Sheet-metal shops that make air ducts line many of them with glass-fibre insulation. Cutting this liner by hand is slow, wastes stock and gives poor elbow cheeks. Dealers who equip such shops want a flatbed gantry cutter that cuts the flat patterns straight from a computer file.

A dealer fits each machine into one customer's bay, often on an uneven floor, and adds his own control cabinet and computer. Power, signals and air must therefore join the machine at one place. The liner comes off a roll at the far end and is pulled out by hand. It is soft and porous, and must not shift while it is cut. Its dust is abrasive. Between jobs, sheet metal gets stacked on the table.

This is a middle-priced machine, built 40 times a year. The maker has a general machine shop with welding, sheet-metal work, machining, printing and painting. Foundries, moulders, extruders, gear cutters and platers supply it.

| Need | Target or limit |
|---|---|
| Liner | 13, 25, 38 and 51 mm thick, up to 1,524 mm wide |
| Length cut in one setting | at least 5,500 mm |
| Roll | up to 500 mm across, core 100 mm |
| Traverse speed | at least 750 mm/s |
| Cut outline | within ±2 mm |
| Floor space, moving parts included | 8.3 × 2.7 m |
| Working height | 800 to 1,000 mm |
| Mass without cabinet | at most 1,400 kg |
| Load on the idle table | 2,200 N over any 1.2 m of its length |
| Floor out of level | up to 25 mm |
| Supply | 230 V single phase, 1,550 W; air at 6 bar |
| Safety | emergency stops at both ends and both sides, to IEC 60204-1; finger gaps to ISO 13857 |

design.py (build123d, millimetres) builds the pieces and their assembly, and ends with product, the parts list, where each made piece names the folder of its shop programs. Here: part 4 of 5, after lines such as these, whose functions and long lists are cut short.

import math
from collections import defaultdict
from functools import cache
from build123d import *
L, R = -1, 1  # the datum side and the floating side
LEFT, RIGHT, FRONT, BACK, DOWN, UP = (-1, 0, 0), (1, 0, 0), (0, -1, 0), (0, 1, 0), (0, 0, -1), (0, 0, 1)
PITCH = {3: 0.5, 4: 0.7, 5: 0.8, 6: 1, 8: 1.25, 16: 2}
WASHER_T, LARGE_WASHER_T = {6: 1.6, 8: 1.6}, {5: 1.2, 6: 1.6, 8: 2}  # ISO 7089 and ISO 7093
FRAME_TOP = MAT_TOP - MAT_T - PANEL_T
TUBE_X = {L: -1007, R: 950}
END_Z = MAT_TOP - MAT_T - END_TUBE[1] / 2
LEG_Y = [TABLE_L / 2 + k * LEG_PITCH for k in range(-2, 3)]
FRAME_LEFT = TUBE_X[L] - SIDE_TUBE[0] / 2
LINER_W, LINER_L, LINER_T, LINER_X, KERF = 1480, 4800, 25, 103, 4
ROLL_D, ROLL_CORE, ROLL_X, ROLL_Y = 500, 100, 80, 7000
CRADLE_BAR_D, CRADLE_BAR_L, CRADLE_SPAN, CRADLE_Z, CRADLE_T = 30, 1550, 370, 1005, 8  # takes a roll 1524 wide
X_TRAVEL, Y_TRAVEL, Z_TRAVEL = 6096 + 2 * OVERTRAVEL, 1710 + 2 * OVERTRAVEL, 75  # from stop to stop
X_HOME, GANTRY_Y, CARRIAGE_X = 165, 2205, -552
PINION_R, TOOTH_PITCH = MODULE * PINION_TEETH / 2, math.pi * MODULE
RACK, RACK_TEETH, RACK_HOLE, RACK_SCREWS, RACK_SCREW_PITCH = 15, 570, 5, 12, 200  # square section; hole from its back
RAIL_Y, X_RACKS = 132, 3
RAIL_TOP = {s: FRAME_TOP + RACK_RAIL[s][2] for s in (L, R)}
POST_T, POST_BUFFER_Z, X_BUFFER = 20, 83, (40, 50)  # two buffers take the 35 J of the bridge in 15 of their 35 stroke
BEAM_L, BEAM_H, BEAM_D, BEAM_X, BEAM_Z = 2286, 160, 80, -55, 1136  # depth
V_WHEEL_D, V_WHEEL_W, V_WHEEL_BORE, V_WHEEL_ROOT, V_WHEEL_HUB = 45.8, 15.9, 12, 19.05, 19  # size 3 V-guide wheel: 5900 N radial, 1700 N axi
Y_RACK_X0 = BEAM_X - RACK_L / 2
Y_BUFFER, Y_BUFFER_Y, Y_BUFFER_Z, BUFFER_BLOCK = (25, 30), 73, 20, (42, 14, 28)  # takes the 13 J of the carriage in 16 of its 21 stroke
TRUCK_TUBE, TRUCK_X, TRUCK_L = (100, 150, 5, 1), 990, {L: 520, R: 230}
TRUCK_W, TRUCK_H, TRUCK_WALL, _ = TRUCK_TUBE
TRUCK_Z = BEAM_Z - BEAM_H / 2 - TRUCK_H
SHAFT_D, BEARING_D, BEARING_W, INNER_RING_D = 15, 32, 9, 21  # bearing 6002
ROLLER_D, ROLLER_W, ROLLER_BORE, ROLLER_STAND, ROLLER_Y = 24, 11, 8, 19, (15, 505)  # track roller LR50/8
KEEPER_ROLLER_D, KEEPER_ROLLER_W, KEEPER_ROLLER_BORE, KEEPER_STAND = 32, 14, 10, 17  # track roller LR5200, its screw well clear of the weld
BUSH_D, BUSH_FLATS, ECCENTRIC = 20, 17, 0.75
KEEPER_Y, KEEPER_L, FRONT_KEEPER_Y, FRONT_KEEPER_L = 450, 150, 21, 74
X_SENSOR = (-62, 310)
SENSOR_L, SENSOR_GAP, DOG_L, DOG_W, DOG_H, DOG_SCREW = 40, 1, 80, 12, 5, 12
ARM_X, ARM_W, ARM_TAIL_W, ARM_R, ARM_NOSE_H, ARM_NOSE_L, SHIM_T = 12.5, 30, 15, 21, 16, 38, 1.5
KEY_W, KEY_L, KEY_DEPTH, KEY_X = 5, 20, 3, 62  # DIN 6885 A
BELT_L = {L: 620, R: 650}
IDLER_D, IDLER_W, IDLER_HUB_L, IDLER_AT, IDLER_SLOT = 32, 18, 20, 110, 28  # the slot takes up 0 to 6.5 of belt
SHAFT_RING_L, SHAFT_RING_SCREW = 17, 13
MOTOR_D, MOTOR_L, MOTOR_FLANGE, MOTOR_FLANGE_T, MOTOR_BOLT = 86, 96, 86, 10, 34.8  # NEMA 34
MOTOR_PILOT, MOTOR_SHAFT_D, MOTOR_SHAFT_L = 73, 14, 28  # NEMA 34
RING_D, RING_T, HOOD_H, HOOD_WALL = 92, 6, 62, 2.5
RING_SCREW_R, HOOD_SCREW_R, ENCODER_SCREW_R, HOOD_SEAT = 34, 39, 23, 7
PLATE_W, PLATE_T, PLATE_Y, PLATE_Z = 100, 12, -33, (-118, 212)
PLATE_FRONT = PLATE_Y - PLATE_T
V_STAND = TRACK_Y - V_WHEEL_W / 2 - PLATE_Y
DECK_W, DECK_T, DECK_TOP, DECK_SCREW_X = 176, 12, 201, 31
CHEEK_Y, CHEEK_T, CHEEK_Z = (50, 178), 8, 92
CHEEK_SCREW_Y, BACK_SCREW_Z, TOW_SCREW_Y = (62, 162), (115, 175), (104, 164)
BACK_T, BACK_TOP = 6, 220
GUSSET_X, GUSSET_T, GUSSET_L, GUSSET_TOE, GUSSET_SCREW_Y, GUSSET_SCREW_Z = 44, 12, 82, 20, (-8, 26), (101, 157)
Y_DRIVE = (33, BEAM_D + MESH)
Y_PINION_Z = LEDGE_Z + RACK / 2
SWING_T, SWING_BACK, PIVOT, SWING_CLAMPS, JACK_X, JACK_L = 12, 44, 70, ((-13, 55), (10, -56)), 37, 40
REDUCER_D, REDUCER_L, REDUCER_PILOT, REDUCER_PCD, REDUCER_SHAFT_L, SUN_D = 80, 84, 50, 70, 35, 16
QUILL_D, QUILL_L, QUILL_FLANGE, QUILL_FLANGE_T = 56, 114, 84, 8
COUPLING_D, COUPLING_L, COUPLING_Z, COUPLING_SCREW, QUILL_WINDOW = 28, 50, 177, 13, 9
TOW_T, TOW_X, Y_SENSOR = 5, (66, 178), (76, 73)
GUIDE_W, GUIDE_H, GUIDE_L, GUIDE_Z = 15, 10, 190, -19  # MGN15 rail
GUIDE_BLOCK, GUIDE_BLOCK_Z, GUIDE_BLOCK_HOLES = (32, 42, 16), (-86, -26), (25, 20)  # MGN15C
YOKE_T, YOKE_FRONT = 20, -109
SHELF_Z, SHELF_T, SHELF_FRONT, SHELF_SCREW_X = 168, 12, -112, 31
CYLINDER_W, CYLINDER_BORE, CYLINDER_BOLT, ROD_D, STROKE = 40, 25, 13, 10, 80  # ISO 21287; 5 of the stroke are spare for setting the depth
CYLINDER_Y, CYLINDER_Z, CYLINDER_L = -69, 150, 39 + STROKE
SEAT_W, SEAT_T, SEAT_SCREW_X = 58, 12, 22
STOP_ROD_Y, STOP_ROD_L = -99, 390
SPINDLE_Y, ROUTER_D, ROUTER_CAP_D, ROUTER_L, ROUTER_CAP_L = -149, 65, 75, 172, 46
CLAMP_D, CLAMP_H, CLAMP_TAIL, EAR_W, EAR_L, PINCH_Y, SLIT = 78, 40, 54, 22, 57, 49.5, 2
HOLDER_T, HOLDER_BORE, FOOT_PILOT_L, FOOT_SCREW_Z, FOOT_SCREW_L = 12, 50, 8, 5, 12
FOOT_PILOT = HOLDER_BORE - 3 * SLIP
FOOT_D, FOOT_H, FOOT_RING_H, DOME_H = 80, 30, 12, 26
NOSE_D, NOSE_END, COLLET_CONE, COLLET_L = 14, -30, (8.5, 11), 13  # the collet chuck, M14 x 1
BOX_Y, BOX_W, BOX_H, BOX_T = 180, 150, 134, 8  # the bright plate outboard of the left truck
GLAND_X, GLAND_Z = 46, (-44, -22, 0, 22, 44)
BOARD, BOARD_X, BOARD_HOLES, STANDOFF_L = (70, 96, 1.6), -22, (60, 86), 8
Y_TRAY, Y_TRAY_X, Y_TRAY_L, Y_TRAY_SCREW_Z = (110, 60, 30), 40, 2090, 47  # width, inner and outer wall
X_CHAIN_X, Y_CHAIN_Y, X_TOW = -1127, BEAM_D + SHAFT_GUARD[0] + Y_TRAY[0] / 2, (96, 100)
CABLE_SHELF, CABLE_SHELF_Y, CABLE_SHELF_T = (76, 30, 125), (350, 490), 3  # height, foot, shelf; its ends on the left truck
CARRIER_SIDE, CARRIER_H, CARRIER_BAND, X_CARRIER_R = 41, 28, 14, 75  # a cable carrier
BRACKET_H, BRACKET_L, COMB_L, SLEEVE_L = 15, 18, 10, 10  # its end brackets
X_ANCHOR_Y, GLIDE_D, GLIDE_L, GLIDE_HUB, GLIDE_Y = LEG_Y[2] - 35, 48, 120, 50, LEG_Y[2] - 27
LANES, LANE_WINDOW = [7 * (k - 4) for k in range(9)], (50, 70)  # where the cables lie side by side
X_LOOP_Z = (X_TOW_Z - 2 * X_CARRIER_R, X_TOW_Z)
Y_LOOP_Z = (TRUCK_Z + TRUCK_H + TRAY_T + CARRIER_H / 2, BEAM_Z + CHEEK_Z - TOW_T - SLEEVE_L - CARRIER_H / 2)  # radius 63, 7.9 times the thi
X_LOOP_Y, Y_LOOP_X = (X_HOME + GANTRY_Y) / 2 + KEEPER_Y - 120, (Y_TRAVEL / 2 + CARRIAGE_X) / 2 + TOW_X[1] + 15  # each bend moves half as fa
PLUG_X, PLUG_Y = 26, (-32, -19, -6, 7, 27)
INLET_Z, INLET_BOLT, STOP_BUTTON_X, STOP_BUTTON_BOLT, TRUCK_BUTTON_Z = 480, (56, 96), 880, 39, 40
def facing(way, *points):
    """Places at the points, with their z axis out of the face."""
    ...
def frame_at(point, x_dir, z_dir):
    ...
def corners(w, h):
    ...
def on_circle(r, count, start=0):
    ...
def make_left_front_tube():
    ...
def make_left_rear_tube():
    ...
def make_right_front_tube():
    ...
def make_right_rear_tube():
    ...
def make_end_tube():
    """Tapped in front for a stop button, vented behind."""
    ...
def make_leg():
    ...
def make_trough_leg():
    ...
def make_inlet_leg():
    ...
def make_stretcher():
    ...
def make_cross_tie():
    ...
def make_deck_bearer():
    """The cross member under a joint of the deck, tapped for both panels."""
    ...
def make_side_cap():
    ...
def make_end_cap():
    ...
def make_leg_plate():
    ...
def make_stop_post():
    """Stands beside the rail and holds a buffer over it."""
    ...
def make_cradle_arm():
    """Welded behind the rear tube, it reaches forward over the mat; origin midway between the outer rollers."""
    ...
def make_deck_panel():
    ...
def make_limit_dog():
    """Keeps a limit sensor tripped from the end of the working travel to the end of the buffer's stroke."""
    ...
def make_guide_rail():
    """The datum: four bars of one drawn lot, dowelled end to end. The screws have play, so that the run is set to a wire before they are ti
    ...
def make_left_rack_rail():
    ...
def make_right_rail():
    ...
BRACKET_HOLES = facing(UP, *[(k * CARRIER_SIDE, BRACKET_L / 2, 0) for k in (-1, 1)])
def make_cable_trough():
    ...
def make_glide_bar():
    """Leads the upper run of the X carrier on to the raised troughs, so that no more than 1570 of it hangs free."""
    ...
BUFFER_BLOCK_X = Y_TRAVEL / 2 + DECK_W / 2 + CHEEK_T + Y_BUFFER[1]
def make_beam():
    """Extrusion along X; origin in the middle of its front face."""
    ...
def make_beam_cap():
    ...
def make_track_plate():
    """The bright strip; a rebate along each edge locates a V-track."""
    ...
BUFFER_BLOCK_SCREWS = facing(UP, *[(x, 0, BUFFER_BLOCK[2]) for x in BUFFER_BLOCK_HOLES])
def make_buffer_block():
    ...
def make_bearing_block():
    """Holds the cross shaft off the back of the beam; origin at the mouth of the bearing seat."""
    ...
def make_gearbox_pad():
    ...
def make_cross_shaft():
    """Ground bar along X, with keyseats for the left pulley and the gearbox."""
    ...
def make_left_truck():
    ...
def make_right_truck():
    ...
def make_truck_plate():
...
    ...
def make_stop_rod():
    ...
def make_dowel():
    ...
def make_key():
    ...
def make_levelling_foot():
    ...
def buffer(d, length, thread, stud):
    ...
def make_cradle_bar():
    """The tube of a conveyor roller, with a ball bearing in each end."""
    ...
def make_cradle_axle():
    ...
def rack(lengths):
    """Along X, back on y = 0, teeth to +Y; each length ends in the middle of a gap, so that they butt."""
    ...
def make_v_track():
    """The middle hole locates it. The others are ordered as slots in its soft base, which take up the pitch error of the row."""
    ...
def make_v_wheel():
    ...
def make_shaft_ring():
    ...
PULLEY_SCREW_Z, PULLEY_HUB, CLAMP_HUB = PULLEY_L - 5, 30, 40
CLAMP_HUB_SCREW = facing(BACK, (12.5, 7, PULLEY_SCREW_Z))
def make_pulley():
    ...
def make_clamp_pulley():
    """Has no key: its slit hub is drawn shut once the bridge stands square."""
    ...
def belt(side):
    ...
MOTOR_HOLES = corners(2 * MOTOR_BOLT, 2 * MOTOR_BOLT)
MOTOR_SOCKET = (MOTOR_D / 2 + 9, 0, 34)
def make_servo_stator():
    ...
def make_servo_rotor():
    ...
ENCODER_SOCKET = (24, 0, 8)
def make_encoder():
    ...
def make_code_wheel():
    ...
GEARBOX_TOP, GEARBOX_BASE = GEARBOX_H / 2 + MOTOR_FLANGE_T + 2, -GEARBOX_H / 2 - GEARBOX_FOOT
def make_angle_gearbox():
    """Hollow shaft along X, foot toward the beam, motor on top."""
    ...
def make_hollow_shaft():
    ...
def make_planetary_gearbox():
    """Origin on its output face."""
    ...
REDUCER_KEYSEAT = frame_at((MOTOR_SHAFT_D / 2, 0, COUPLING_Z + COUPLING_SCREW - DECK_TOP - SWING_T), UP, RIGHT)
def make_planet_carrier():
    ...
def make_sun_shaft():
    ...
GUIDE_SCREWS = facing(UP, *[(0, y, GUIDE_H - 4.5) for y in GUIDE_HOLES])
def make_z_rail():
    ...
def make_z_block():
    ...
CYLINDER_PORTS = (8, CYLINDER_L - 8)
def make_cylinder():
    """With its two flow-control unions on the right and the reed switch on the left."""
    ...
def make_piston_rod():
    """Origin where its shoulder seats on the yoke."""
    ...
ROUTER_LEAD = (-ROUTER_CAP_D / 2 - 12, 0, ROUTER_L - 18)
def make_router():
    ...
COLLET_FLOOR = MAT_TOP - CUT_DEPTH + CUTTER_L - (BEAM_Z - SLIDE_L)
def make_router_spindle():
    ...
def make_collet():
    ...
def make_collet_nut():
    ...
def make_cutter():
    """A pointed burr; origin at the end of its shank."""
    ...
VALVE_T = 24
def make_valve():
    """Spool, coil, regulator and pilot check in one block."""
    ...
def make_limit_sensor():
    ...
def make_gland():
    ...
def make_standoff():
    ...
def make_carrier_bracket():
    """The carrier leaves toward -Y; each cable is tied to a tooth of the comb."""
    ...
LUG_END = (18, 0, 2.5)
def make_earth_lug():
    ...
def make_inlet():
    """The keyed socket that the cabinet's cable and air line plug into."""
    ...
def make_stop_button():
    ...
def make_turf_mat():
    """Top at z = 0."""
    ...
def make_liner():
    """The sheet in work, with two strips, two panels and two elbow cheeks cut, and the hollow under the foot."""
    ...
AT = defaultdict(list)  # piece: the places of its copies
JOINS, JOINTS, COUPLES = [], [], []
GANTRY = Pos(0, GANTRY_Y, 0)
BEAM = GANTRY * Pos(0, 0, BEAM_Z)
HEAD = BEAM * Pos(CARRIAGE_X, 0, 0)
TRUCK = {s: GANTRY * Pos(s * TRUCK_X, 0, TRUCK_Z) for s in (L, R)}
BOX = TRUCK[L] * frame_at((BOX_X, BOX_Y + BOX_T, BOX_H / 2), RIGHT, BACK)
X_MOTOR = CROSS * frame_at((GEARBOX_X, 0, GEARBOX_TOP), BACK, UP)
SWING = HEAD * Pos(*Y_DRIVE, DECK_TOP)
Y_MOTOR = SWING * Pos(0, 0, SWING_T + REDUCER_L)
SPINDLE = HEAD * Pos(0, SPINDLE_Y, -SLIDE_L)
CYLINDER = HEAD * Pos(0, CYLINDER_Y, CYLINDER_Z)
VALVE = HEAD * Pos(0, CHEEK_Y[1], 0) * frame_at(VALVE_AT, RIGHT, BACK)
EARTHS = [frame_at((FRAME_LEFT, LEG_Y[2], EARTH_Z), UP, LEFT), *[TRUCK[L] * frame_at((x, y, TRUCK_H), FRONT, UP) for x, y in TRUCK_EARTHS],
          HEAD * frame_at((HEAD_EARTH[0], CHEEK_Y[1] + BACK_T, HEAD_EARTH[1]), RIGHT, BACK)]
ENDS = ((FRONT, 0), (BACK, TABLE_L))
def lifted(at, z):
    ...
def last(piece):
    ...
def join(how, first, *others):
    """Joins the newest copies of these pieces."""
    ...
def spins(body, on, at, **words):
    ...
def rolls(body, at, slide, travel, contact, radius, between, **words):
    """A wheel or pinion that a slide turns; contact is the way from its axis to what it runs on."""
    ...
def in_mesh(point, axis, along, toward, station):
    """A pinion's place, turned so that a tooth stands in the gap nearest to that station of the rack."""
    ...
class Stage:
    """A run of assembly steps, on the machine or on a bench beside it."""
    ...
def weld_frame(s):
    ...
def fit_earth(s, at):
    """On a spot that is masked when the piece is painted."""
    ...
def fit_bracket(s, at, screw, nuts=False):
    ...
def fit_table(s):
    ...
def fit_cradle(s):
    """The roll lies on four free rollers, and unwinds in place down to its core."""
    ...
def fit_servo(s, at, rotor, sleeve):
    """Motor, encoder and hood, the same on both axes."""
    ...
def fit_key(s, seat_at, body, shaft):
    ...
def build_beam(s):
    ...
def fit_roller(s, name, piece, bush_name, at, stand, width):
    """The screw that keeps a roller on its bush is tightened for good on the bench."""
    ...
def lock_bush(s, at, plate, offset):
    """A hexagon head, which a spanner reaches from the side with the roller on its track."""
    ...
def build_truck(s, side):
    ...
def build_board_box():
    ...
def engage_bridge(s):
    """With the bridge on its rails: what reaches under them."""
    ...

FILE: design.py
def build_slide():
    s, at = Stage("tool slide", "slide"), HEAD * Pos(0, SLIDE_MID, 0)
    s.put("Slide plate", at)
    s.put("Yoke", HEAD, UP)
    s.screw("Cap screw M6x25", HEAD, YOKE_SEATS, sunk=6.5)
    s.put("Foot holder", SPINDLE, DOWN)
    s.screw("Cap screw M6x16", SPINDLE, HOLDER_SEATS, sunk=6.5)
    for piece, z in (("Foot ring", -HOLDER_T), ("Foot", -HOLDER_T - FOOT_RING_H)):
        s.put(piece, lifted(SPINDLE, z), DOWN)
        s.screw(f"Set screw M5x{FOOT_SCREW_L}", lifted(SPINDLE, z), FOOT_SCREW, sunk=(FOOT_D - FOOT_PILOT) / 2 - FOOT_SCREW_L)
    s.put("Router clamp", SPINDLE, FRONT, 140)
    s.screw("Cap screw M6x16", at, CLAMP_SEATS, sunk=6.5)
    return s

def build_carriage():
    s = Stage("carriage", "carriage")
    s.put("Carriage plate", HEAD)
    for x, z in V_WHEELS:
        name, at = f"V-wheel {len(AT['V wheel']) + 1}", HEAD * frame_at((x, PLATE_Y, z), RIGHT, BACK)
        fit_roller(s, name, "V wheel", "V wheel eccentric" if z < 0 else "V wheel bush", at, V_STAND, V_WHEEL_W)
        lock_bush(s, at, PLATE_T, ECCENTRIC * (z < 0))
        COUPLES.append({"follows": name, "drive": "Y pinion", "ratio": math.copysign(2 * PINION_R / (V_WHEEL_ROOT + V_WHEEL_D / 2), -z),
                        "between": [last("V wheel"), f"V track-{1 + (z < 0)}"], "friction": True, "planet": True})  # both roll along the beam
    guide = HEAD * frame_at((0, PLATE_FRONT, 0), RIGHT, FRONT)
    s.push("Z rail", guide * Pos(0, GUIDE_Z, 0))
    s.screw("Cap screw M3x12", guide * Pos(0, GUIDE_Z, 0), GUIDE_SCREWS)
    s.put("Z block", [guide * Pos(0, z, 0) for z in GUIDE_BLOCK_Z], DOWN, 130, "slide")
    s.put("Cylinder seat", lifted(HEAD, CYLINDER_Z - SEAT_T), FRONT)
    s.screw("Cap screw M6x25", HEAD, SEAT_SCREWS)
    s.put("Motor deck", lifted(HEAD, DECK_TOP), BACK)
    s.screw("Cap screw M6x25", HEAD, DECK_SCREWS)
    s.put("Gusset", [HEAD * Pos(k * GUSSET_X, 0, 0) for k in (-1, 1)], BACK, 30)
    s.screw("Button screw M5x25", HEAD, GUSSET_FRONT_SCREWS)
    s.screw("Button screw M5x25", lifted(HEAD, DECK_TOP), GUSSET_TOP_SCREWS)
    for side in (L, R):
        at = HEAD * Pos(side * CHEEK_X, 0, 0)
        s.put("Cheek", at, (side, 0, 0))
        s.screw("Black button screw M5x20", at, facing((side, 0, 0), *[(side * CHEEK_T / 2, y, DECK_TOP - DECK_T / 2) for y in CHEEK_SCREW_Y]))
    at = HEAD * Pos(0, CHEEK_Y[1], 0)
    s.put("Back plate", at, BACK)
    s.screw("Cap screw M4x16", at, BACK_SCREWS)
    s.push("Valve", VALVE)
    s.screw("Cap screw M4x30", VALVE, facing(UP, (-VALVE_BOLT, 0, VALVE_T), (VALVE_BOLT, 0, VALVE_T)))
    s.put("Y tow plate", lifted(HEAD, CHEEK_Z), DOWN)
    s.screw("Cap screw M4x16", lifted(HEAD, CHEEK_Z), Y_TOW_SCREWS)
    end = lifted(HEAD, CHEEK_Z) * Y_TOW_END
    s.put("Sleeve", [end * at for at in BRACKET_HOLES], DOWN)
    fit_bracket(s, lifted(end, SLEEVE_L), "Cap screw M4x30")
    fit_earth(s, EARTHS[3])
    s.push("Limit sensor", HEAD * Pos(*Y_SENSOR, BEAM_H / 2 + DOG_H + SENSOR_GAP), 45, -1)
    s.push("Thin nut M8x1", HEAD * Pos(*Y_SENSOR, CHEEK_Z), 40)
    return s


def fit_y_drive(s):
    shaft = in_mesh((HEAD * Pos(*Y_DRIVE, Y_PINION_Z)).position, UP, RIGHT, FRONT, CARRIAGE_X + Y_DRIVE[0] - Y_RACK_X0)
    output, sleeve = lifted(shaft, DECK_TOP + SWING_T - Y_PINION_Z), lifted(shaft, COUPLING_Z - Y_PINION_Z)
    bench = Stage("Y drive", "carriage")
    bench.put("Swing plate", SWING)
    bench.unit([("Planetary gearbox", "carriage", lifted(SWING, SWING_T)), ("Planet carrier", "Y pinion", output),
                ("Sun shaft", "Y rotor", lifted(Y_MOTOR, -MOTOR_SHAFT_L))], UP)
    fit_key(bench, output * REDUCER_KEYSEAT, "Y pinion", "Planet carrier")
    upper, lower = facing(RIGHT, *[(MOTOR_SHAFT_D / 2 + KEY_W - KEY_DEPTH + 5, 0, k * COUPLING_SCREW) for k in (1, -1)])
    bench.push("Coupling", sleeve, 40, -1, "Y pinion")
    bench.screw("Set screw M4x5", sleeve, [upper], body="Y pinion")
    spindle = Stage("Y pinion shaft", "Y pinion")
    spindle.put("Y pinion", shaft)
    spindle.bearing(lifted(shaft, Y_BEARING_Z), "carriage", "Y pinion", travel=100)
    join("press", "Bearing inner ring", "Y pinion")
    fit_key(spindle, shaft * Y_PINION_KEYSEAT, "Y pinion", "Y pinion")
    quill = Stage("quill", "carriage")
    quill.put("Quill", SWING)
    quill.mount(spindle, DOWN, 110)  # a tube over the teeth presses the outer ring home
    join("press", "Bearing outer ring", "Quill")
    bench.mount(quill, DOWN, 60)
    bench.screw("Cap screw M5x30", SWING, QUILL_SCREWS)
    bench.screw("Set screw M4x5", sleeve, [lower], body="Y pinion")
    bench.put("Nip guard", lifted(SWING, -QUILL_L), DOWN)
    bench.screw("Cap screw M3x35", lifted(SWING, -QUILL_L), NIP_GUARD_SCREWS)
    s.mount(bench, UP, 170)
    bolts = facing(UP, *[(x, y, SWING_T) for x, y in SWING_BOLTS])
    s.put("Large washer M8", [SWING * at for at in bolts], UP, 15)
    s.screw("Cap screw M8x25", lifted(SWING, LARGE_WASHER_T[8]), bolts)
    s.push("Nut M6", SWING * facing(BACK, (JACK_X, CHEEK_Y[1] + BACK_T - Y_DRIVE[1], SWING_T / 2))[0])
    s.screw(f"Set screw M6x{JACK_L}", SWING, facing(BACK, (JACK_X, SWING_BACK + JACK_L, SWING_T / 2)))
    fit_servo(s, Y_MOTOR, "Y rotor", "Sun shaft")
    spins("Y pinion", "carriage", shaft)
    rolls("Y pinion", shaft, "Y", RIGHT, FRONT, PINION_R, ["Y pinion-1", "Y rack-1"], planet=True)
    COUPLES.append({"follows": "Y rotor", "drive": "Y pinion", "ratio": 5, "between": ["Sun shaft-1", "Planet carrier-1"], "unit": True})
    for side in (L, R):
        at = BEAM * frame_at((side * BUFFER_BLOCK_X, Y_BUFFER_Y, BEAM_H / 2), (side, 0, 0), UP)
        s.push("Buffer block", at, body="gantry")
        s.screw("Cap screw M5x30", at, BUFFER_BLOCK_SCREWS, sunk=5.5, body="gantry")
        s.push("Y buffer", at * facing(LEFT, (0, 0, Y_BUFFER_Z))[0], body="gantry")


def fit_tool(s):
    s.unit([("Cylinder", "carriage", CYLINDER), ("Piston rod", "slide", HEAD * Pos(0, CYLINDER_Y, YOKE_T))], UP, 230)
    s.screw("Cap screw M5x20", lifted(HEAD, CYLINDER_Z - SEAT_T), CYLINDER_SCREWS, body="carriage")
    s.put("Shelf", lifted(HEAD, SHELF_Z), FRONT, body="carriage")
    s.screw("Cap screw M6x25", HEAD, SHELF_SCREWS, body="carriage")
    rod = HEAD * Pos(0, STOP_ROD_Y, 0)
    s.push("Stop rod", lifted(rod, STOP_ROD_L + 2), 200)
    s.screw("Set screw M5x6", HEAD, facing(FRONT, (0, YOKE_FRONT, YOKE_T / 2)))
    for k in range(2):
        s.push("Thin nut M8", lifted(rod, SHELF_Z + SHELF_T + 4 * k), 230)
    s.push("Dome nut", lifted(rod, STOP_ROD_L + 2 - 9.6))
    bench = Stage("router", "slide")
    bench.unit([("Router", "slide", SPINDLE), ("Router spindle", "spindle", SPINDLE)])
    for piece, z in (("Collet", NOSE_END), ("Collet nut", NOSE_END), ("Cutter", COLLET_FLOOR)):
        bench.push(piece, lifted(SPINDLE, z), 30, -1, "spindle")
    join("clamp", "Collet", "Cutter")
    s.steps.append({"group": bench.name, "steps": bench.steps})
    s.step(["@router"], path=[[0, 0, 120], [0, -150, 0]])
    s.screw("Cap screw M5x20", SPINDLE, PINCH_SCREW)
    join("clamp", "Router clamp", "Router")
    spins("spindle", "slide", SPINDLE)


def build_machine():
    s = Stage("machine", "frame")
    weld_frame(s)
    fit_table(s)
    fit_cradle(s)
    bridge = Stage("bridge", "gantry")
    build_beam(bridge)
    for side in (L, R):
        build_truck(bridge, side)
    bridge.mount(build_board_box(), LEFT, 170)
    bridge.screw("Cap screw M4x20", TRUCK[L], BOX_SCREWS)
    s.mount(bridge, UP, 200)
    s.body = "gantry"
    engage_bridge(s)
    s.body = "carriage"
    s.mount(build_carriage(), RIGHT, 1800)
    s.body = "slide"
    slide = build_slide()
    s.steps.append({"group": slide.name, "steps": slide.steps})
    s.step(["@" + slide.name], path=[[0, 0, 30], [0, -150, 0]])
    s.screw("Cap screw M3x12", HEAD * Pos(0, SLIDE_MID, 0), GUIDE_BLOCK_SEATS, sunk=3.5)
    fit_tool(s)
    s.body = "carriage"
    fit_y_drive(s)
    return s.steps


# ======================================================================== cables

def lead(d, finish, *runs):
    """Runs of (body, origin, points); a point is x, y, z and, where it matters, the way the cable heads there."""
    spots = [(body, (origin * Pos(*p[:3])).position, p[3:]) for body, origin, points in runs for p in points]
    through = []
    for k, (body, at, way) in enumerate(spots):
        heading = Vector(way[0]) if way else (spots[k + 1][1] - at).normalized() + (at - spots[k - 1][1]).normalized()
        through.append([body, list(at), list(heading.normalized())])
    return {"d": d, "finish": finish, "through": through}


SHELF_RUN_Z = TRUCK_Z + TRUCK_H + CABLE_SHELF[0] + 4.5


def x_loop(lane, inward=0):
    """The run of the X carrier, from the middle of the table to the tow plate."""
    x, low, high = X_CHAIN_X + lane, X_LOOP_Z[0] + inward, X_LOOP_Z[1] - inward
    return [("frame", Location(), [(x, X_ANCHOR_Y, low, FRONT), (x, X_LOOP_Y, low, FRONT),
                                   (x, X_LOOP_Y - (high - low) / 2, (high + low) / 2, UP), (x, X_LOOP_Y, high, BACK)]),
            ("gantry", GANTRY, [(x, KEEPER_Y - X_TOW[1] / 2, high, BACK)])]


def y_loop(lane, inward=0):
    """The run of the Y carrier, from the middle of its tray to the tow plate."""
    y, low, high = Y_CHAIN_Y + lane, Y_LOOP_Z[0] + inward, Y_LOOP_Z[1] - inward
    return [("gantry", GANTRY, [(TOW_X[1], y, low, RIGHT), (Y_LOOP_X, y, low, RIGHT),
                                (Y_LOOP_X + (high - low) / 2, y, (high + low) / 2, UP), (Y_LOOP_X, y, high, LEFT)]),
            ("carriage", HEAD, [(TOW_X[1], y, high - BEAM_Z, LEFT)])]


def to_truck(lane):
    """From the inlet round the open end of the trough, through the X carrier, and up behind the left truck."""
    x, (low, high) = X_CHAIN_X + lane, X_LOOP_Z
    turn, r = LEG_Y[2] + 82, (low - INLET_Z) / 2
    return [("frame", Location(), [(x + 14, LEG_Y[2] + 35, INLET_Z, BACK), (x + 14, turn, INLET_Z, BACK), (x + 7, turn + r, INLET_Z + r, UP),
                                   (x, turn, low, FRONT)]),
            *x_loop(lane), ("gantry", GANTRY, [(x, KEEPER_Y + X_TOW[1] / 2, high, BACK), (x, 545, high + 45, UP)])]


def to_bridge(lane):
    """On over the cable shelf."""
    x = X_CHAIN_X + lane
    return [*to_truck(lane), ("gantry", GANTRY, [(x, 545, SHELF_RUN_Z - 60, UP), *[(x, y - 8, SHELF_RUN_Z, FRONT) for y in reversed(CABLE_SHELF_Y)]])]


def to_carriage(lane):
    """Down into the carrier tray, through the Y carrier and up through the tow plate."""
    y, (low, high) = Y_CHAIN_Y + lane, Y_LOOP_Z
    return [("gantry", GANTRY, [(-880, y + 15, SHELF_RUN_Z, RIGHT), (-600, y, low, RIGHT)]),
            *y_loop(lane), ("carriage", HEAD, [(TOW_X[1] - BRACKET_L - COMB_L, y, high - BEAM_Z, LEFT), (118, y, high - BEAM_Z + 32, UP)])]


def to_head(lane):
    corner = [(X_CHAIN_X + lane, 330, SHELF_RUN_Z, FRONT), (X_CHAIN_X + 80, Y_CHAIN_Y + 15 + lane, SHELF_RUN_Z, RIGHT)]
    return [*to_bridge(lane), ("gantry", GANTRY, corner), *to_carriage(lane)]


def from_board(k):
    """From plug k of the board out of its gland, then round and back over the box."""
    box = GANTRY.inverse() * BOX
    gland, plug = (box * Pos(GLAND_X, GLAND_Z[k], 0)).position, (box * Pos(BOARD_X + PLUG_X, PLUG_Y[k], STANDOFF_L + BOARD[2])).position
    x, top = gland.X + 18 - 11 * k, TRUCK_Z + BOX_H + 8
    r, arch = (top - gland.Z) / 2, (gland.X - plug.X) / 2
    return [(*plug, BACK), (plug.X + arch, plug.Y + arch + 4, (plug.Z + gland.Z) / 2, RIGHT), (gland.X, plug.Y, gland.Z, FRONT),
            (gland.X, 150, gland.Z, FRONT),
            ((gland.X + x) / 2, 148 - r, top - r), (x, 150, top, BACK), (x, 245, top, BACK)]


def backwards(points):
    return [(*p[:3], *(-Vector(way) for way in p[3:])) for p in reversed(points)]


def board_to_head(k, lane):
    return [("gantry", GANTRY, [*from_board(k), (-1075, 300, 1062), (-1010, 325 + lane, 1110, RIGHT)]), *to_carriage(lane)]


def harness():
    def spot(at, point, origin=HEAD):
        return tuple((origin.inverse() * at * Pos(*point)).position)

    def on_head(*points):
        return "carriage", HEAD, points

    black, grey, violet, yellow = "black plastic", "#7d8088 plastic", "#4a4178 plastic", "#8a7430 plastic"
    x_socket, x_plug = spot(X_MOTOR, MOTOR_SOCKET, GANTRY), spot(lifted(X_MOTOR, MOTOR_L + RING_T), ENCODER_SOCKET, GANTRY)
    y_socket, y_plug = spot(Y_MOTOR, MOTOR_SOCKET), spot(lifted(Y_MOTOR, MOTOR_L + RING_T), ENCODER_SOCKET)
    unions = [spot(CYLINDER, (CYLINDER_W / 2 + x, 0, z + rise)) for z, (x, rise) in zip(CYLINDER_PORTS, ((18, 0), (12, 14)))]
    lugs = [spot(at, LUG_END, origin) for at, origin in zip(EARTHS, (Location(), GANTRY, GANTRY, HEAD))]
    x_sensor_top = (X_SENSOR[0] - TRUCK_X, X_SENSOR[1], RAIL_TOP[L] + DOG_H + SENSOR_GAP + SENSOR_L)
    cables = [
        lead(8, black, *to_head(LANES[0]), on_head((120, 125, 210), (*y_socket, UP))),
        lead(5, yellow, *to_head(LANES[1]), on_head((118, 150, 170), (108, 82, 260), (104, 84, 360), (82, *y_plug[1:], LEFT), (*y_plug, LEFT))),
        lead(7, black, *to_head(LANES[2]), on_head((130, 150, 150), (120, 50, 128), (60, 24, 110), (-45, 24, 108), (-90, -30, 100)),
             ("slide", HEAD, [(-100, SPINDLE_Y + 25, 12), (*spot(SPINDLE, ROUTER_LEAD), RIGHT)])),
        lead(6, grey, *to_head(LANES[3]), on_head((112, 208, 150), (*spot(VALVE, (42, 0, VALVE_T / 2)), LEFT))),
        lead(8, black, *to_bridge(LANES[4]), ("gantry", GANTRY, [(x_socket[0] - 22, x_socket[1] + 45, 1124, FRONT), (*x_socket, UP)])),
        lead(5, yellow, *to_bridge(LANES[5]), ("gantry", GANTRY, [(x_plug[0], x_plug[1] + 35, x_plug[2], FRONT), (*x_plug, FRONT)])),
        lead(6, black, *to_bridge(LANES[6]), ("gantry", GANTRY, backwards(from_board(4)))),
        lead(3, black, ("gantry", GANTRY, [*from_board(0), (*x_sensor_top[:2], 990, DOWN), (*x_sensor_top, DOWN)])),
        lead(3, black, *board_to_head(1, LANES[4]), on_head((112, 160, 165), (110, 55, 168), (93, 36, 168), (77, 52, 162),
                                                            (*Y_SENSOR, BEAM_H / 2 + DOG_H + SENSOR_GAP + SENSOR_L, DOWN))),
        lead(3, grey, *board_to_head(2, LANES[5]), on_head((136, 200, 170), (120, 110, 290), (70, 20, 325), (0, CYLINDER_Y + 16, 310),
                                                           (*spot(CYLINDER, (-CYLINDER_W / 2 - 2.5, 0, CYLINDER_L - 2)), DOWN))),
        lead(4, black, *board_to_head(3, LANES[6]), on_head((96, 244, 122), (50, 228, 108), (-5, 212, 110),
                                                            (*spot(VALVE, (-46, 11, VALVE_T / 2)), UP))),
        lead(6, violet, on_head((*spot(VALVE, (-10, -30, VALVE_T / 2)), UP), (70, 185, 265), (116, 105, 290), (78, 5, 318),
                                (64, CYLINDER_Y + 6, 270), (62, CYLINDER_Y, 182, DOWN), (*unions[0], LEFT))),
        lead(6, grey, on_head((*spot(VALVE, (10, -30, VALVE_T / 2)), UP), (88, 192, 255), (126, 110, 300), (80, 0, 342), (*unions[1], DOWN))),
    ]
    for way, y in ENDS:
        s, x, z = way[1], TUBE_X[L] + 56, FRAME_TOP - 85
        cables.append(lead(6, black, ("frame", Location(), [
            (-STOP_BUTTON_X, y + 25 * s, END_Z - 32, DOWN), (-STOP_BUTTON_X, y - 10 * s, z, (0, -s, 0)), (x, y - 300 * s, z, (0, -s, 0)),
            (x, LEG_Y[2] + 600 * s, z, (0, -s, 0)), (x - 10, LEG_Y[2] + 300 * s, INLET_Z + 20), (FRAME_LEFT - 30, LEG_Y[2] + 100 * s, INLET_Z - 25, (0, -s, 0)),
            (FRAME_LEFT - 30, LEG_Y[2] + 35 * s, INLET_Z - 25, (0, -s, 0))])))
    z, edge, tray = TRUCK_Z + TRUCK_H / 2 + TRUCK_BUTTON_Z, TRUCK_X - 32, (Y_CHAIN_Y + Y_TRAY[0] / 2 + 3, TRUCK_Z + TRUCK_H + 10)
    cables += [
        lead(5, black, *to_truck(LANES[8]), ("gantry", GANTRY, [(X_CHAIN_X + LANES[8], 545, z - 45, UP), (-TRUCK_X - 32, 545, z, RIGHT)])),
        lead(5, black, ("gantry", GANTRY, [(-edge, TRUCK_L[L] + 25, z, RIGHT), (-934, TRUCK_L[L], z, FRONT), (-934, 350, z + 20, FRONT),
                                           (-880, *tray, RIGHT), (830, *tray, RIGHT), (890, tray[0], z + 15), (edge, TRUCK_L[R] + 25, z, RIGHT)])),
    ]
    green = "#3f7a2a plastic"
    cables += [
        lead(4, green, ("frame", Location(), [(FRAME_LEFT - 12, LEG_Y[2], INLET_Z - 40, DOWN), (*lugs[0], DOWN)])),
        lead(4, green, *to_bridge(LANES[7]), ("gantry", GANTRY, [(-1045, 310, 1125, RIGHT), (lugs[1][0], 345, 1062, BACK), (*lugs[1], BACK)])),
        lead(4, green, ("gantry", GANTRY, [(*lugs[2], FRONT), (-950, 315, 1110)]), *to_carriage(LANES[7]), on_head((116, 222, 130), (104, 192, 135), (*lugs[3], LEFT))),
    ]
    bands = corners(2 * CARRIER_SIDE, CARRIER_H - CARRIER_BAND)
    return cables + [lead(CARRIER_BAND, black, *loop(*band)) for loop in (x_loop, y_loop) for band in bands]


# ======================================================================== parts list

STEEL, ALUMINIUM, STAINLESS = "mild steel S235", "aluminium 6061-T6", "stainless steel 303"
FRAME_PAINT, BEAM_PAINT, TRUCK_PAINT = "#46527a paint", "#0a4f9c paint", "#0a4f9c paint"
BRIGHT, BLACK = "aluminium", "black paint"
SERVO = "brushless servo motor NEMA 34, 230 V 400 W, 1.27 Nm, 3.8 Nm peak, 5000 rpm"
ENCODER = "kit encoder 5 V, 2500 lines, with clamp hub"
ANGLE_GEARBOX = "right-angle hypoid gearbox 5:1, keyed hollow shaft 15, NEMA 34 clamp input"
PLANETARY = "planetary gearbox 5:1, output shaft 14, pilot 50, NEMA 34 clamp input"
AIR_CYLINDER = "compact air cylinder ISO 21287, bore 25, stroke 80, extended rod, with flow controls and reed switch"
ROUTER = "router motor 230 V 710 W, 30000 rpm, body 65, collet 6.35"
BEARING = "sealed ball bearing 6002-2RS C3"  # the wider clearance, since both rings are pressed at the pinions
GUIDE = "linear ball guide MGN15, rail 190 with two blocks"
V_WHEEL, ROLLER = "sealed V-guide wheel bearing, size 3", "sealed track roller bearing LR50/8, 8 x 24 x 11"
KEEPER_ROLLER = "sealed track roller bearing LR5200, 10 x 32 x 14, cylindrical tread"
SHAFT_BEARING = "sealed insert ball bearing 15 x 32, extended inner ring for a set screw"
IDLER = "smooth belt idler 32 x 18 on two sealed ball bearings, bore 8"
CRADLE_ROLLER = f"conveyor roller 30 x {CRADLE_BAR_L} on ball bearings, axle 14 tapped M8"
SCREWS = {"Cap screw": ("ISO4762", "blackened steel"), "Button screw": ("ISO7380", "zinc steel"),
          "Black button screw": ("ISO7380", "blackened steel"), "Hexagon screw": ("ISO4017", "zinc steel"),
          "Countersunk screw": ("ISO10642", "blackened steel"), "Set screw": ("ISO4026", "blackened steel")}


def made(material, finish, *pieces):
    return {piece: {"folder": piece.lower().replace(" ", "_"), "material": material, "finish": finish} for piece in pieces}


def bought(name, finish, grams, **words):
    return {"bought": name, "finish": finish, "grams": grams, **words}


def standard_screws():
    named = [(piece, *piece.rsplit(" ", 1)) for piece in AT if " screw M" in piece]
    return {piece: {"bought": f"{SCREWS[kind][0]} {size}", "finish": SCREWS[kind][1]} for piece, kind, size in named}


def male(d, z0, z1, pitch=None):
    return {"male": True, "d": d, "pitch": pitch or PITCH[d], "from": [0, 0, z0], "to": [0, 0, z1]}


def female(d, mouths, way, depth):
    return [{"male": False, "d": d, "pitch": PITCH[d], "from": list(p), "to": list(Vector(p) + Vector(way) * depth)} for p in mouths]


def cut_an_elbow(throat=250, heel=600, feed=700):
    def quarter(r, chords):
        return [(r * math.sin(a), heel - r * math.cos(a)) for a in (math.pi / 2 * k / chords for k in range(chords + 1))]

    path = [(0, 0), *quarter(throat, 3), *reversed(quarter(heel, 5))]
    moves = [({"X": round(b[0]), "Y": round(b[1])}, math.dist(a, b) / feed) for a, b in zip(path, path[1:])]
    moves += [({"Z": Z_TRAVEL}, 0.5), ({"X": 1500, "Y": 1250}, 1.8), ({"Z": 0}, 0.5), ({"X": 1850}, 0.5)]
    return [{"move": {**move, "spindle": -1080 * (k + 1)}, "seconds": round(seconds, 2), "steady": True} for k, (move, seconds) in enumerate(moves)]


if __name__ == "__main__":
    order = build_machine()
    assembly = Compound(children=[
        AT["Left front tube"][0] * make_left_front_tube(),  # Left front tube-1
        AT["Left rear tube"][0] * make_left_rear_tube(),  # Left rear tube-1
        AT["Right front tube"][0] * make_right_front_tube(),  # Right front tube-1
        AT["Right rear tube"][0] * make_right_rear_tube(),  # Right rear tube-1
        *[at * make_end_tube() for at in AT["End tube"]],  # End tube
        *[at * make_cross_tie() for at in AT["Cross tie"]],  # Cross tie
        *[at * make_deck_bearer() for at in AT["Deck bearer"]],  # Deck bearer
        *[at * make_leg() for at in AT["Leg"]],  # Leg
        *[at * make_trough_leg() for at in AT["Trough leg"]],  # Trough leg
        AT["Inlet leg"][0] * make_inlet_leg(),  # Inlet leg-1
        *[at * make_stretcher() for at in AT["Stretcher"]],  # Stretcher
        *[at * make_side_cap() for at in AT["Side cap"]],  # Side cap
        *[at * make_end_cap() for at in AT["End cap"]],  # End cap
        *[at * make_leg_plate() for at in AT["Leg plate"]],  # Leg plate
        *[at * make_stop_post() for at in AT["Stop post"]],  # Stop post
        *[at * make_cradle_arm() for at in AT["Cradle arm"]],  # Cradle arm
        *[at * make_guide_rail() for at in AT["Guide rail"]],  # Guide rail
        *[at * make_limit_dog() for at in AT["Limit dog"]],  # Limit dog
        *[at * make_left_rack_rail() for at in AT["Left rack rail"]],  # Left rack rail
        *[at * make_right_rail() for at in AT["Right rail"]],  # Right rail
        *[at * make_deck_panel() for at in AT["Deck panel"]],  # Deck panel
        *[at * make_cable_trough() for at in AT["Cable trough"]],  # Cable trough
        AT["Glide bar"][0] * make_glide_bar(),  # Glide bar-1
        AT["Beam"][0] * make_beam(),  # Beam-1
        AT["Left truck"][0] * make_left_truck(),  # Left truck-1
        AT["Right truck"][0] * make_right_truck(),  # Right truck-1
        *[at * make_beam_cap() for at in AT["Beam cap"]],  # Beam cap
        AT["Track plate"][0] * make_track_plate(),  # Track plate-1
        *[at * make_bearing_block() for at in AT["Bearing block"]],  # Bearing block
        AT["Gearbox pad"][0] * make_gearbox_pad(),  # Gearbox pad-1
        *[at * make_truck_plate() for at in AT["Truck plate"]],  # Truck plate
        *[at * make_rear_truck_plate() for at in AT["Rear truck plate"]],  # Rear truck plate
        *[at * make_long_tie_bar() for at in AT["Long tie bar"]],  # Long tie bar
        *[at * make_short_tie_bar() for at in AT["Short tie bar"]],  # Short tie bar
        AT["Sole"][0] * make_sole(),  # Sole-1
        AT["Lip"][0] * make_lip(),  # Lip-1
        AT["Keeper"][0] * make_keeper(),  # Keeper-1
        AT["Front keeper"][0] * make_front_keeper(),  # Front keeper-1
        AT["X tow plate"][0] * make_x_tow_plate(),  # X tow plate-1
        AT["Board plate"][0] * make_board_plate(),  # Board plate-1
        *[at * make_encoder_ring() for at in AT["Encoder ring"]],  # Encoder ring
        AT["Carriage plate"][0] * make_carriage_plate(),  # Carriage plate-1
        AT["Motor deck"][0] * make_motor_deck(),  # Motor deck-1
        *[at * make_gusset() for at in AT["Gusset"]],  # Gusset
        *[at * make_cheek() for at in AT["Cheek"]],  # Cheek
        AT["Y tow plate"][0] * make_y_tow_plate(),  # Y tow plate-1
        AT["Left guard back"][0] * make_left_guard_back(),  # Left guard back-1
        AT["Right guard back"][0] * make_right_guard_back(),  # Right guard back-1
        AT["Cylinder seat"][0] * make_cylinder_seat(),  # Cylinder seat-1
        AT["Shelf"][0] * make_shelf(),  # Shelf-1
        AT["Slide plate"][0] * make_slide_plate(),  # Slide plate-1
        AT["Yoke"][0] * make_yoke(),  # Yoke-1
        AT["Foot holder"][0] * make_foot_holder(),  # Foot holder-1
        *[at * make_buffer_block() for at in AT["Buffer block"]],  # Buffer block
        AT["Hanger"][0] * make_hanger(),  # Hanger-1
        *[at * make_pinion_arm() for at in AT["Pinion arm"]],  # Pinion arm
        AT["Back plate"][0] * make_back_plate(),  # Back plate-1
        AT["Swing plate"][0] * make_swing_plate(),  # Swing plate-1
        AT["Quill"][0] * make_quill(),  # Quill-1
        AT["Router clamp"][0] * make_router_clamp(),  # Router clamp-1
        AT["Foot"][0] * make_foot(),  # Foot-1
        AT["Foot ring"][0] * make_foot_ring(),  # Foot ring-1
        AT["Shaft guard"][0] * make_shaft_guard(),  # Shaft guard-1
        AT["Carrier tray"][0] * make_carrier_tray(),  # Carrier tray-1
        AT["Cable shelf"][0] * make_cable_shelf(),  # Cable shelf-1
        AT["Cross shaft"][0] * make_cross_shaft(),  # Cross shaft-1
        AT["Coupling"][0] * make_coupling(),  # Coupling-1
        *[at * make_x_pinion() for at in AT["X pinion"]],  # X pinion
        AT["Y pinion"][0] * make_y_pinion(),  # Y pinion-1
        *[at * make_axle() for at in AT["Axle"]],  # Axle
        *[at * make_spacer() for at in AT["Spacer"]],  # Spacer
        *[at * make_roller_bush() for at in AT["Roller bush"]],  # Roller bush
        *[at * make_roller_eccentric() for at in AT["Roller eccentric"]],  # Roller eccentric
        *[at * make_keeper_eccentric() for at in AT["Keeper eccentric"]],  # Keeper eccentric
        *[at * make_v_wheel_bush() for at in AT["V wheel bush"]],  # V wheel bush
        *[at * make_v_wheel_eccentric() for at in AT["V wheel eccentric"]],  # V wheel eccentric
        *[at * make_left_wheel() for at in AT["Left wheel"]],  # Left wheel
        AT["Right wheel"][0] * make_right_wheel(),  # Right wheel-1
        *[at * make_encoder_hood() for at in AT["Encoder hood"]],  # Encoder hood
        AT["Nip guard"][0] * make_nip_guard(),  # Nip guard-1
        *[at * make_x_nip_guard() for at in AT["X nip guard"]],  # X nip guard
        *[at * make_end_guard() for at in AT["End guard"]],  # End guard
        AT["Side guard"][0] * make_side_guard(),  # Side guard-1
        AT["Fence bar"][0] * make_fence_bar(),  # Fence bar-1
        AT["Wheel guard"][0] * make_wheel_guard(),  # Wheel guard-1
        AT["Left belt guard"][0] * make_left_belt_guard(),  # Left belt guard-1
        AT["Right belt guard"][0] * make_right_belt_guard(),  # Right belt guard-1
        AT["Board cover"][0] * make_board_cover(),  # Board cover-1
        AT["Interface board"][0] * make_interface_board(),  # Interface board-1
        AT["Turf mat"][0] * make_turf_mat(),  # Turf mat-1
        AT["Liner"][0] * make_liner(),  # Liner-1
        AT["Liner roll"][0] * ring(ROLL_CORE, ROLL_D, LINER_W),  # Liner roll-1
        *[at * make_cradle_bar() for at in AT["Cradle bar"]],  # Cradle bar
        *[at * make_cradle_axle() for at in AT["Cradle axle"]],  # Cradle axle

        *[at * make_levelling_foot() for at in AT["Levelling foot"]],  # Levelling foot
        *[at * buffer(*X_BUFFER, 8, 16) for at in AT["X buffer"]],  # X buffer
        *[at * buffer(*Y_BUFFER, 6, 10) for at in AT["Y buffer"]],  # Y buffer
        *[at * rack(X_RACKS) for at in AT["X rack"]],  # X rack
        AT["Y rack"][0] * rack(1),  # Y rack-1
        *[at * make_v_track() for at in AT["V track"]],  # V track
        *[at * make_v_wheel() for at in AT["V wheel"]],  # V wheel
        *[at * ring(V_WHEEL_BORE, V_WHEEL_HUB, V_WHEEL_W) for at in AT["V wheel inner ring"]],  # V wheel inner ring
        *[at * ring(15.6, ROLLER_D, ROLLER_W) for at in AT["Roller"]],  # Roller
        *[at * ring(ROLLER_BORE, 15.5, ROLLER_W) for at in AT["Roller inner ring"]],  # Roller inner ring
        *[at * ring(17.1, KEEPER_ROLLER_D, KEEPER_ROLLER_W) for at in AT["Keeper roller"]],  # Keeper roller
        *[at * ring(KEEPER_ROLLER_BORE, 17, KEEPER_ROLLER_W) for at in AT["Keeper roller inner ring"]],  # Keeper roller inner ring
        *[at * ring(INNER_RING_D + 0.1, BEARING_D, BEARING_W) for at in AT["Bearing outer ring"]],  # Bearing outer ring
        *[at * ring(SHAFT_D, INNER_RING_D, BEARING_W) for at in AT["Bearing inner ring"]],  # Bearing inner ring
        *[at * ring(INNER_RING_D + 0.1, BEARING_D, BEARING_W) for at in AT["Shaft bearing"]],  # Shaft bearing
        *[at * make_shaft_ring() for at in AT["Shaft bearing inner ring"]],  # Shaft bearing inner ring
        *[at * ring(SHAFT_D + 0.1, 21, SHIM_T) for at in AT["Shim ring"]],  # Shim ring
        *[at * make_key() for at in AT["Key"]],  # Key
        *[at * make_pulley() for at in AT["Pulley"]],  # Pulley
        AT["Clamp pulley"][0] * make_clamp_pulley(),  # Clamp pulley-1
        AT["Belt"][0] * belt(L),  # Belt-1
        AT["Long belt"][0] * belt(R),  # Long belt-1
        *[at * ring(16.1, IDLER_D, IDLER_W) for at in AT["Idler"]],  # Idler
        *[at * ring(8.1, 16, IDLER_HUB_L) for at in AT["Idler hub"]],  # Idler hub
        *[at * make_servo_stator() for at in AT["Servo stator"]],  # Servo stator
        *[at * make_servo_rotor() for at in AT["Servo rotor"]],  # Servo rotor
        *[at * make_encoder() for at in AT["Encoder"]],  # Encoder
        *[at * make_code_wheel() for at in AT["Code wheel"]],  # Code wheel
        AT["Angle gearbox"][0] * make_angle_gearbox(),  # Angle gearbox-1
        AT["Angle gearbox output"][0] * make_hollow_shaft(),  # Angle gearbox output-1
        AT["Angle gearbox input"][0] * ring(MOTOR_SHAFT_D, 22, 24),  # Angle gearbox input-1
        AT["Planetary gearbox"][0] * make_planetary_gearbox(),  # Planetary gearbox-1
        AT["Planet carrier"][0] * make_planet_carrier(),  # Planet carrier-1
        AT["Sun shaft"][0] * make_sun_shaft(),  # Sun shaft-1
        AT["Z rail"][0] * make_z_rail(),  # Z rail-1
        *[at * make_z_block() for at in AT["Z block"]],  # Z block
        AT["Cylinder"][0] * make_cylinder(),  # Cylinder-1
        AT["Piston rod"][0] * make_piston_rod(),  # Piston rod-1
        AT["Valve"][0] * make_valve(),  # Valve-1
        AT["Router"][0] * make_router(),  # Router-1
        AT["Router spindle"][0] * make_router_spindle(),  # Router spindle-1
        AT["Collet"][0] * make_collet(),  # Collet-1
        AT["Collet nut"][0] * make_collet_nut(),  # Collet nut-1
        AT["Cutter"][0] * make_cutter(),  # Cutter-1
        *[at * make_limit_sensor() for at in AT["Limit sensor"]],  # Limit sensor
        AT["Inlet"][0] * make_inlet(),  # Inlet-1
        *[at * make_stop_button() for at in AT["Stop button"]],  # Stop button
        *[at * make_gland() for at in AT["Gland"]],  # Gland
        *[at * make_standoff() for at in AT["Standoff"]],  # Standoff
        *[at * make_carrier_bracket() for at in AT["Carrier bracket"]],  # Carrier bracket
        *[at * ring(4.3, 8, SLEEVE_L) for at in AT["Sleeve"]],  # Sleeve
        *[at * make_earth_lug() for at in AT["Earth lug"]],  # Earth lug
        *[at * nut(4, 3.2) for at in AT["Nut M4"]],  # Nut M4
        *[at * nut(6, 5.2) for at in AT["Nut M6"]],  # Nut M6
        AT["Stop rod"][0] * make_stop_rod(),  # Stop rod-1
        AT["Dome nut"][0] * make_dome_nut(),  # Dome nut-1
        *[at * make_dowel() for at in AT["Dowel"]],  # Dowel
        *[at * nut(16, 14.8) for at in AT["Nut M16"]],  # Nut M16
        *[at * nut(8, 6.8) for at in AT["Nut M8"]],  # Nut M8
        *[at * nut(8, 4) for at in AT["Thin nut M8"]],  # Thin nut M8
        *[at * nut(8, 4) for at in AT["Thin nut M8x1"]],  # Thin nut M8x1
        *[at * ring(6.4, 12, WASHER_T[6]) for at in AT["Washer M6"]],  # Washer M6
        *[at * ring(8.4, 16, WASHER_T[8]) for at in AT["Washer M8"]],  # Washer M8
        *[at * ring(5.3, 15, LARGE_WASHER_T[5]) for at in AT["Large washer M5"]],  # Large washer M5
        *[at * ring(6.4, 18, LARGE_WASHER_T[6]) for at in AT["Large washer M6"]],  # Large washer M6
        *[at * ring(8.4, 24, LARGE_WASHER_T[8]) for at in AT["Large washer M8"]],  # Large washer M8
        *[at * button_screw(5, 20) for at in AT["Black button screw M5x20"]],  # Black button screw M5x20
        *[at * button_screw(4, 8) for at in AT["Button screw M4x8"]],  # Button screw M4x8
        *[at * button_screw(4, 14) for at in AT["Button screw M4x14"]],  # Button screw M4x14
        *[at * button_screw(5, 6) for at in AT["Button screw M5x6"]],  # Button screw M5x6
        *[at * button_screw(5, 8) for at in AT["Button screw M5x8"]],  # Button screw M5x8
        *[at * button_screw(5, 10) for at in AT["Button screw M5x10"]],  # Button screw M5x10
        *[at * button_screw(5, 16) for at in AT["Button screw M5x16"]],  # Button screw M5x16
        *[at * button_screw(5, 25) for at in AT["Button screw M5x25"]],  # Button screw M5x25
        *[at * button_screw(8, 16) for at in AT["Button screw M8x16"]],  # Button screw M8x16
        *[at * button_screw(8, 20) for at in AT["Button screw M8x20"]],  # Button screw M8x20
        *[at * button_screw(8, 35) for at in AT["Button screw M8x35"]],  # Button screw M8x35
        *[at * cap_screw(3, 6) for at in AT["Cap screw M3x6"]],  # Cap screw M3x6
        *[at * cap_screw(3, 8) for at in AT["Cap screw M3x8"]],  # Cap screw M3x8
        *[at * cap_screw(3, 10) for at in AT["Cap screw M3x10"]],  # Cap screw M3x10
        *[at * cap_screw(3, 12) for at in AT["Cap screw M3x12"]],  # Cap screw M3x12
        *[at * cap_screw(3, 35) for at in AT["Cap screw M3x35"]],  # Cap screw M3x35
        *[at * cap_screw(4, 12) for at in AT["Cap screw M4x12"]],  # Cap screw M4x12
        *[at * cap_screw(4, 16) for at in AT["Cap screw M4x16"]],  # Cap screw M4x16
        *[at * cap_screw(4, 20) for at in AT["Cap screw M4x20"]],  # Cap screw M4x20
        *[at * cap_screw(4, 25) for at in AT["Cap screw M4x25"]],  # Cap screw M4x25
        *[at * cap_screw(4, 30) for at in AT["Cap screw M4x30"]],  # Cap screw M4x30
        *[at * cap_screw(5, 20) for at in AT["Cap screw M5x20"]],  # Cap screw M5x20
        *[at * cap_screw(5, 30) for at in AT["Cap screw M5x30"]],  # Cap screw M5x30
        *[at * cap_screw(6, 16) for at in AT["Cap screw M6x16"]],  # Cap screw M6x16
        *[at * cap_screw(6, 20) for at in AT["Cap screw M6x20"]],  # Cap screw M6x20
        *[at * cap_screw(6, 25) for at in AT["Cap screw M6x25"]],  # Cap screw M6x25
        *[at * cap_screw(6, 45) for at in AT["Cap screw M6x45"]],  # Cap screw M6x45
        *[at * cap_screw(8, 25) for at in AT["Cap screw M8x25"]],  # Cap screw M8x25
        AT["Cap screw M8x60"][0] * cap_screw(8, 60),  # Cap screw M8x60-1
        *[at * sunk_screw(4, 12) for at in AT["Countersunk screw M4x12"]],  # Countersunk screw M4x12
        *[at * sunk_screw(4, 25) for at in AT["Countersunk screw M4x25"]],  # Countersunk screw M4x25
        *[at * sunk_screw(5, 16) for at in AT["Countersunk screw M5x16"]],  # Countersunk screw M5x16
        *[at * sunk_screw(6, 20) for at in AT["Countersunk screw M6x20"]],  # Countersunk screw M6x20
        *[at * sunk_screw(6, 35) for at in AT["Countersunk screw M6x35"]],  # Countersunk screw M6x35
        *[at * sunk_screw(8, 25) for at in AT["Countersunk screw M8x25"]],  # Countersunk screw M8x25
        *[at * hexagon_screw(6, 12) for at in AT["Hexagon screw M6x12"]],  # Hexagon screw M6x12
        *[at * hexagon_screw(6, 16) for at in AT["Hexagon screw M6x16"]],  # Hexagon screw M6x16
        *[at * set_screw(4, 5) for at in AT["Set screw M4x5"]],  # Set screw M4x5
        AT["Set screw M5x6"][0] * set_screw(5, 6),  # Set screw M5x6-1
        *[at * set_screw(5, 12) for at in AT["Set screw M5x12"]],  # Set screw M5x12
        *[at * set_screw(6, 40) for at in AT["Set screw M6x40"]],  # Set screw M6x40
    ])

    product = {
        "name": "Gantry cutter for duct liner",
        "yearly": 40,
        "pieces": {
            **made(STEEL, FRAME_PAINT, "Left front tube", "Left rear tube", "Right front tube", "Right rear tube", "End tube", "Deck bearer",
                   "Cross tie", "Leg", "Trough leg", "Inlet leg", "Stretcher", "Side cap", "End cap", "Leg plate", "Stop post", "Cradle arm"),
            **made(STEEL, "blackened steel", "Guide rail", "Limit dog"),
            **made(STEEL, "steel", "Left rack rail", "Right rail"),
            **made("plywood", "plywood", "Deck panel"),
            **made("galvanised steel DX51D", "zinc steel", "Cable trough"),
            **made("aluminium 6063-T6", BEAM_PAINT, "Beam"),
            **made(ALUMINIUM, TRUCK_PAINT, "Left truck", "Right truck"),
            **made(ALUMINIUM, BRIGHT, "Beam cap", "Track plate", "Bearing block", "Gearbox pad", "Truck plate", "Long tie bar", "Short tie bar",
                   "Sole", "Lip", "Keeper", "X tow plate", "Board plate", "Encoder ring", "Carriage plate", "Motor deck", "Cheek", "Y tow plate",
                   "Left guard back", "Right guard back", "Cylinder seat", "Shelf", "Slide plate", "Yoke", "Foot holder",
                   "Rear truck plate", "Front keeper", "Glide bar", "End guard", "Fence bar"),
            **made(ALUMINIUM, BLACK, "Buffer block", "Hanger", "Pinion arm", "Back plate", "Swing plate", "Quill", "Router clamp", "Gusset"),
            **made(ALUMINIUM, "polished aluminium", "Foot", "Foot ring"),
            **made("aluminium 5052-H32", BRIGHT, "Shaft guard", "Carrier tray", "Cable shelf", "Side guard"),
            **made("steel C45", "steel", "Cross shaft"),
            **made("steel C45", "blackened steel", "Coupling"),
            **made("alloy steel 42CrMo4", "steel", "X pinion", "Y pinion"),
            **made(STAINLESS, "stainless steel", "Axle", "Spacer", "Roller bush", "Roller eccentric", "Keeper eccentric", "V wheel bush",
                   "V wheel eccentric"),
            **made("acetal (POM)", "#1d4f86 plastic", "Left wheel", "Right wheel"),
            **made("PA12", "black plastic", "Encoder hood", "Nip guard", "X nip guard", "Wheel guard"),
            **made("PA12", "#a9a8ac plastic", "Left belt guard", "Right belt guard"),
            **made("PETG", "clear", "Board cover"),
            **made("FR4", "green plastic", "Interface board"),
            "Turf mat": bought("artificial turf, 19 thick", "#747a98 felt", 30000, material="felt"),
            "Liner": bought("duct liner, glass-fibre felt, 25 thick", "#5d5866 felt", 5700, material="felt", prop=True),
            "Liner roll": bought("roll of duct liner, glass-fibre felt", "#151715 felt", 9000, material="felt", prop=True),
            "Levelling foot": bought("levelling foot M16 x 105, base 100", "zinc steel", 600, threads=[male(16, 30, 125)]),
            "Cradle bar": bought(CRADLE_ROLLER, "zinc steel", 1700),
            "Cradle axle": bought(CRADLE_ROLLER, "zinc steel", 1850,
                                  threads=female(8, [(0, 0, CRADLE_BAR_L / 2)], DOWN, 20) + female(8, [(0, 0, -CRADLE_BAR_L / 2)], UP, 20)),
            "X buffer": bought("cellular polyurethane rubber buffer 40 x 50, 80 J, with M8 stud", "black rubber", 60, threads=[male(8, 0, -16)]),
            "Y buffer": bought("cellular polyurethane rubber buffer 25 x 30, 20 J, with M6 stud", "black rubber", 16, threads=[male(6, 0, -10)]),
            "X rack": bought("gear rack module 1.25, 15 x 15, matched set of three lengths, drilled, teeth induction hardened",
                             "blackened steel", 10500, material="steel C45"),
            "Y rack": bought(f"gear rack module 1.25, 15 x 15, {RACK_TEETH} teeth, drilled, teeth induction hardened",
                             "blackened steel", 3500, material="steel C45"),
            "V track": bought("hardened V-guide track, size 2, drilled", "blackened steel", 1200, material="steel C45"),
            "V wheel": bought(V_WHEEL, "blackened steel", 108),
            "V wheel inner ring": bought(V_WHEEL, "steel", 22),
            "Roller": bought(ROLLER, "steel", 18),
            "Roller inner ring": bought(ROLLER, "steel", 9),
            "Keeper roller": bought(KEEPER_ROLLER, "steel", 52),
            "Keeper roller inner ring": bought(KEEPER_ROLLER, "steel", 16),
            "Shaft bearing": bought(SHAFT_BEARING, "steel", 21),
            "Shaft bearing inner ring": bought(SHAFT_BEARING, "steel", 19, threads=female(4, [(INNER_RING_D / 2, 0, SHAFT_RING_SCREW)], LEFT, 3)),
            "Bearing outer ring": bought(BEARING, "steel", 21),
            "Bearing inner ring": bought(BEARING, "steel", 9),
            "Shim ring": bought("support washer DIN 988 S 15 x 21 x 1.5", "steel", 2),
            "Key": bought("parallel key DIN 6885 A 5 x 5 x 20", "steel", 4, material="steel C45"),
            "Pulley": bought("timing pulley HTD 24-5M-15, bore 15 with keyway", "aluminium", 55,
                             threads=female(4, [(PULLEY_HUB / 2, 0, PULLEY_SCREW_Z)], LEFT, 5.2)),
            "Clamp pulley": bought("timing pulley HTD 24-5M-15, bore 15 with slit clamp hub, 25 Nm", "aluminium", 70,
                                   threads=female(5, [(CLAMP_HUB_SCREW[0].position.X, -SLIT / 2, PULLEY_SCREW_Z)], FRONT, 14)),
            "Belt": bought(f"timing belt HTD {BELT_L[L]}-5M-15", "black rubber", 37, material="rubber CR"),
            "Long belt": bought(f"timing belt HTD {BELT_L[R]}-5M-15", "black rubber", 39, material="rubber CR"),
            "Idler": bought(IDLER, "aluminium", 38),
            "Idler hub": bought(IDLER, "steel", 20),
            "Servo stator": bought(SERVO, "black paint", 1600, threads=female(4, [(*p, MOTOR_L) for p in on_circle(RING_SCREW_R, 2, 45)], DOWN, 9)),
            "Servo rotor": bought(SERVO, "steel", 600),
            "Encoder": bought(ENCODER, "black plastic", 30),
            "Code wheel": bought(ENCODER, "aluminium", 5),
            "Angle gearbox": bought(ANGLE_GEARBOX, "black paint", 900, threads=female(5, [(*p, GEARBOX_TOP) for p in MOTOR_HOLES], DOWN, MOTOR_FLANGE_T)),
            "Angle gearbox output": bought(ANGLE_GEARBOX, "steel", 270),
            "Angle gearbox input": bought(ANGLE_GEARBOX, "steel", 60),
            "Planetary gearbox": bought(PLANETARY, "black paint", 1100, threads=female(5, [(*p, 0) for p in REDUCER_HOLES], UP, 13)
                                        + female(5, [(*p, REDUCER_L) for p in MOTOR_HOLES], DOWN, MOTOR_FLANGE_T)),
            "Planet carrier": bought(PLANETARY, "steel", 450),
            "Sun shaft": bought(PLANETARY, "steel", 60),
            "Z rail": bought(GUIDE, "steel", 200),
            "Z block": bought(GUIDE, "steel", 60, threads=female(3, [(*p, GUIDE_BLOCK[2]) for p in corners(*GUIDE_BLOCK_HOLES)], DOWN, 4)),
            "Cylinder": bought(AIR_CYLINDER, "aluminium", 330, threads=female(5, [(*p, 0) for p in CYLINDER_HOLES], UP, 13)),
            "Piston rod": bought(AIR_CYLINDER, "blackened steel", 120, threads=[male(8, 0, -16)]),
            "Valve": bought("5/2 solenoid valve 24 V 2 W with regulator and pilot check", "black plastic", 180),
            "Router": bought(ROUTER, "black plastic", 1000),
            "Router spindle": bought(ROUTER, "steel", 400, threads=[male(NOSE_D, NOSE_END, NOSE_END + 13, 1)]),
            "Collet": bought("collet 6.35, slit spring clamp", "steel", 5),
            "Collet nut": bought("collet nut M14 x 1", "blackened steel", 12,
                                 threads=[{"male": False, "d": NOSE_D, "pitch": 1, "from": [0, 0, 10], "to": [0, 0, -2]}]),
            "Cutter": bought("pointed carbide burr 6 mm on a steel shank 6.35", "steel", 13),
            "Limit sensor": bought("inductive sensor M8 x 1, 24 V PNP normally closed, 2 mm", "black plastic", 15, threads=[male(8, 0, SENSOR_L, 1)]),
            "Inlet": bought("modular heavy-duty socket in a surface housing: power 16 A 400 V, signal and air modules", "grey paint", 650),
            "Stop button": bought("emergency stop button in a box, two NC contacts 24 V", "red plastic", 180),
            "Gland": {"bought": "GLAND M12", "finish": "nickel"},
            "Standoff": bought("hexagon pillar M3 x 8, male and female", "brass", 2, threads=[male(3, 0, -6), *female(3, [(0, 0, STANDOFF_L)], DOWN, 6)]),
            "Carrier bracket": bought("end bracket of a cable carrier 28 x 96 (X: radius 75, 3430 long; Y: radius 63, 1120 long)", "black plastic", 30),
            "Sleeve": bought("distance sleeve 4.3 x 8 x 10", "aluminium", 1),
            "Earth lug": bought("serrated ring terminal, size 5, for 2.5 mm2", "nickel", 2),
            "Nut M4": {"bought": "ISO4032 M4"},
            "Nut M6": {"bought": "ISO4032 M6"},
            "Stop rod": {"bought": f"ROD M8x{STOP_ROD_L}", "finish": "stainless steel"},
            "Dome nut": {"bought": "DIN1587 M8"},
            "Dowel": {"bought": "ISO2338 8x14"},
            "Nut M16": {"bought": "ISO4032 M16"},
            "Nut M8": {"bought": "ISO4032 M8"},
            "Thin nut M8": {"bought": "ISO4035 M8"},
            "Thin nut M8x1": {"bought": "ISO4035 M8x1"},
            "Washer M6": {"bought": "ISO7089 M6"},
            "Washer M8": {"bought": "ISO7089 M8"},
            "Large washer M5": bought("large washer ISO 7093, size 5", "zinc steel", 1.5),
            "Large washer M6": bought("large washer ISO 7093, size 6", "zinc steel", 3),
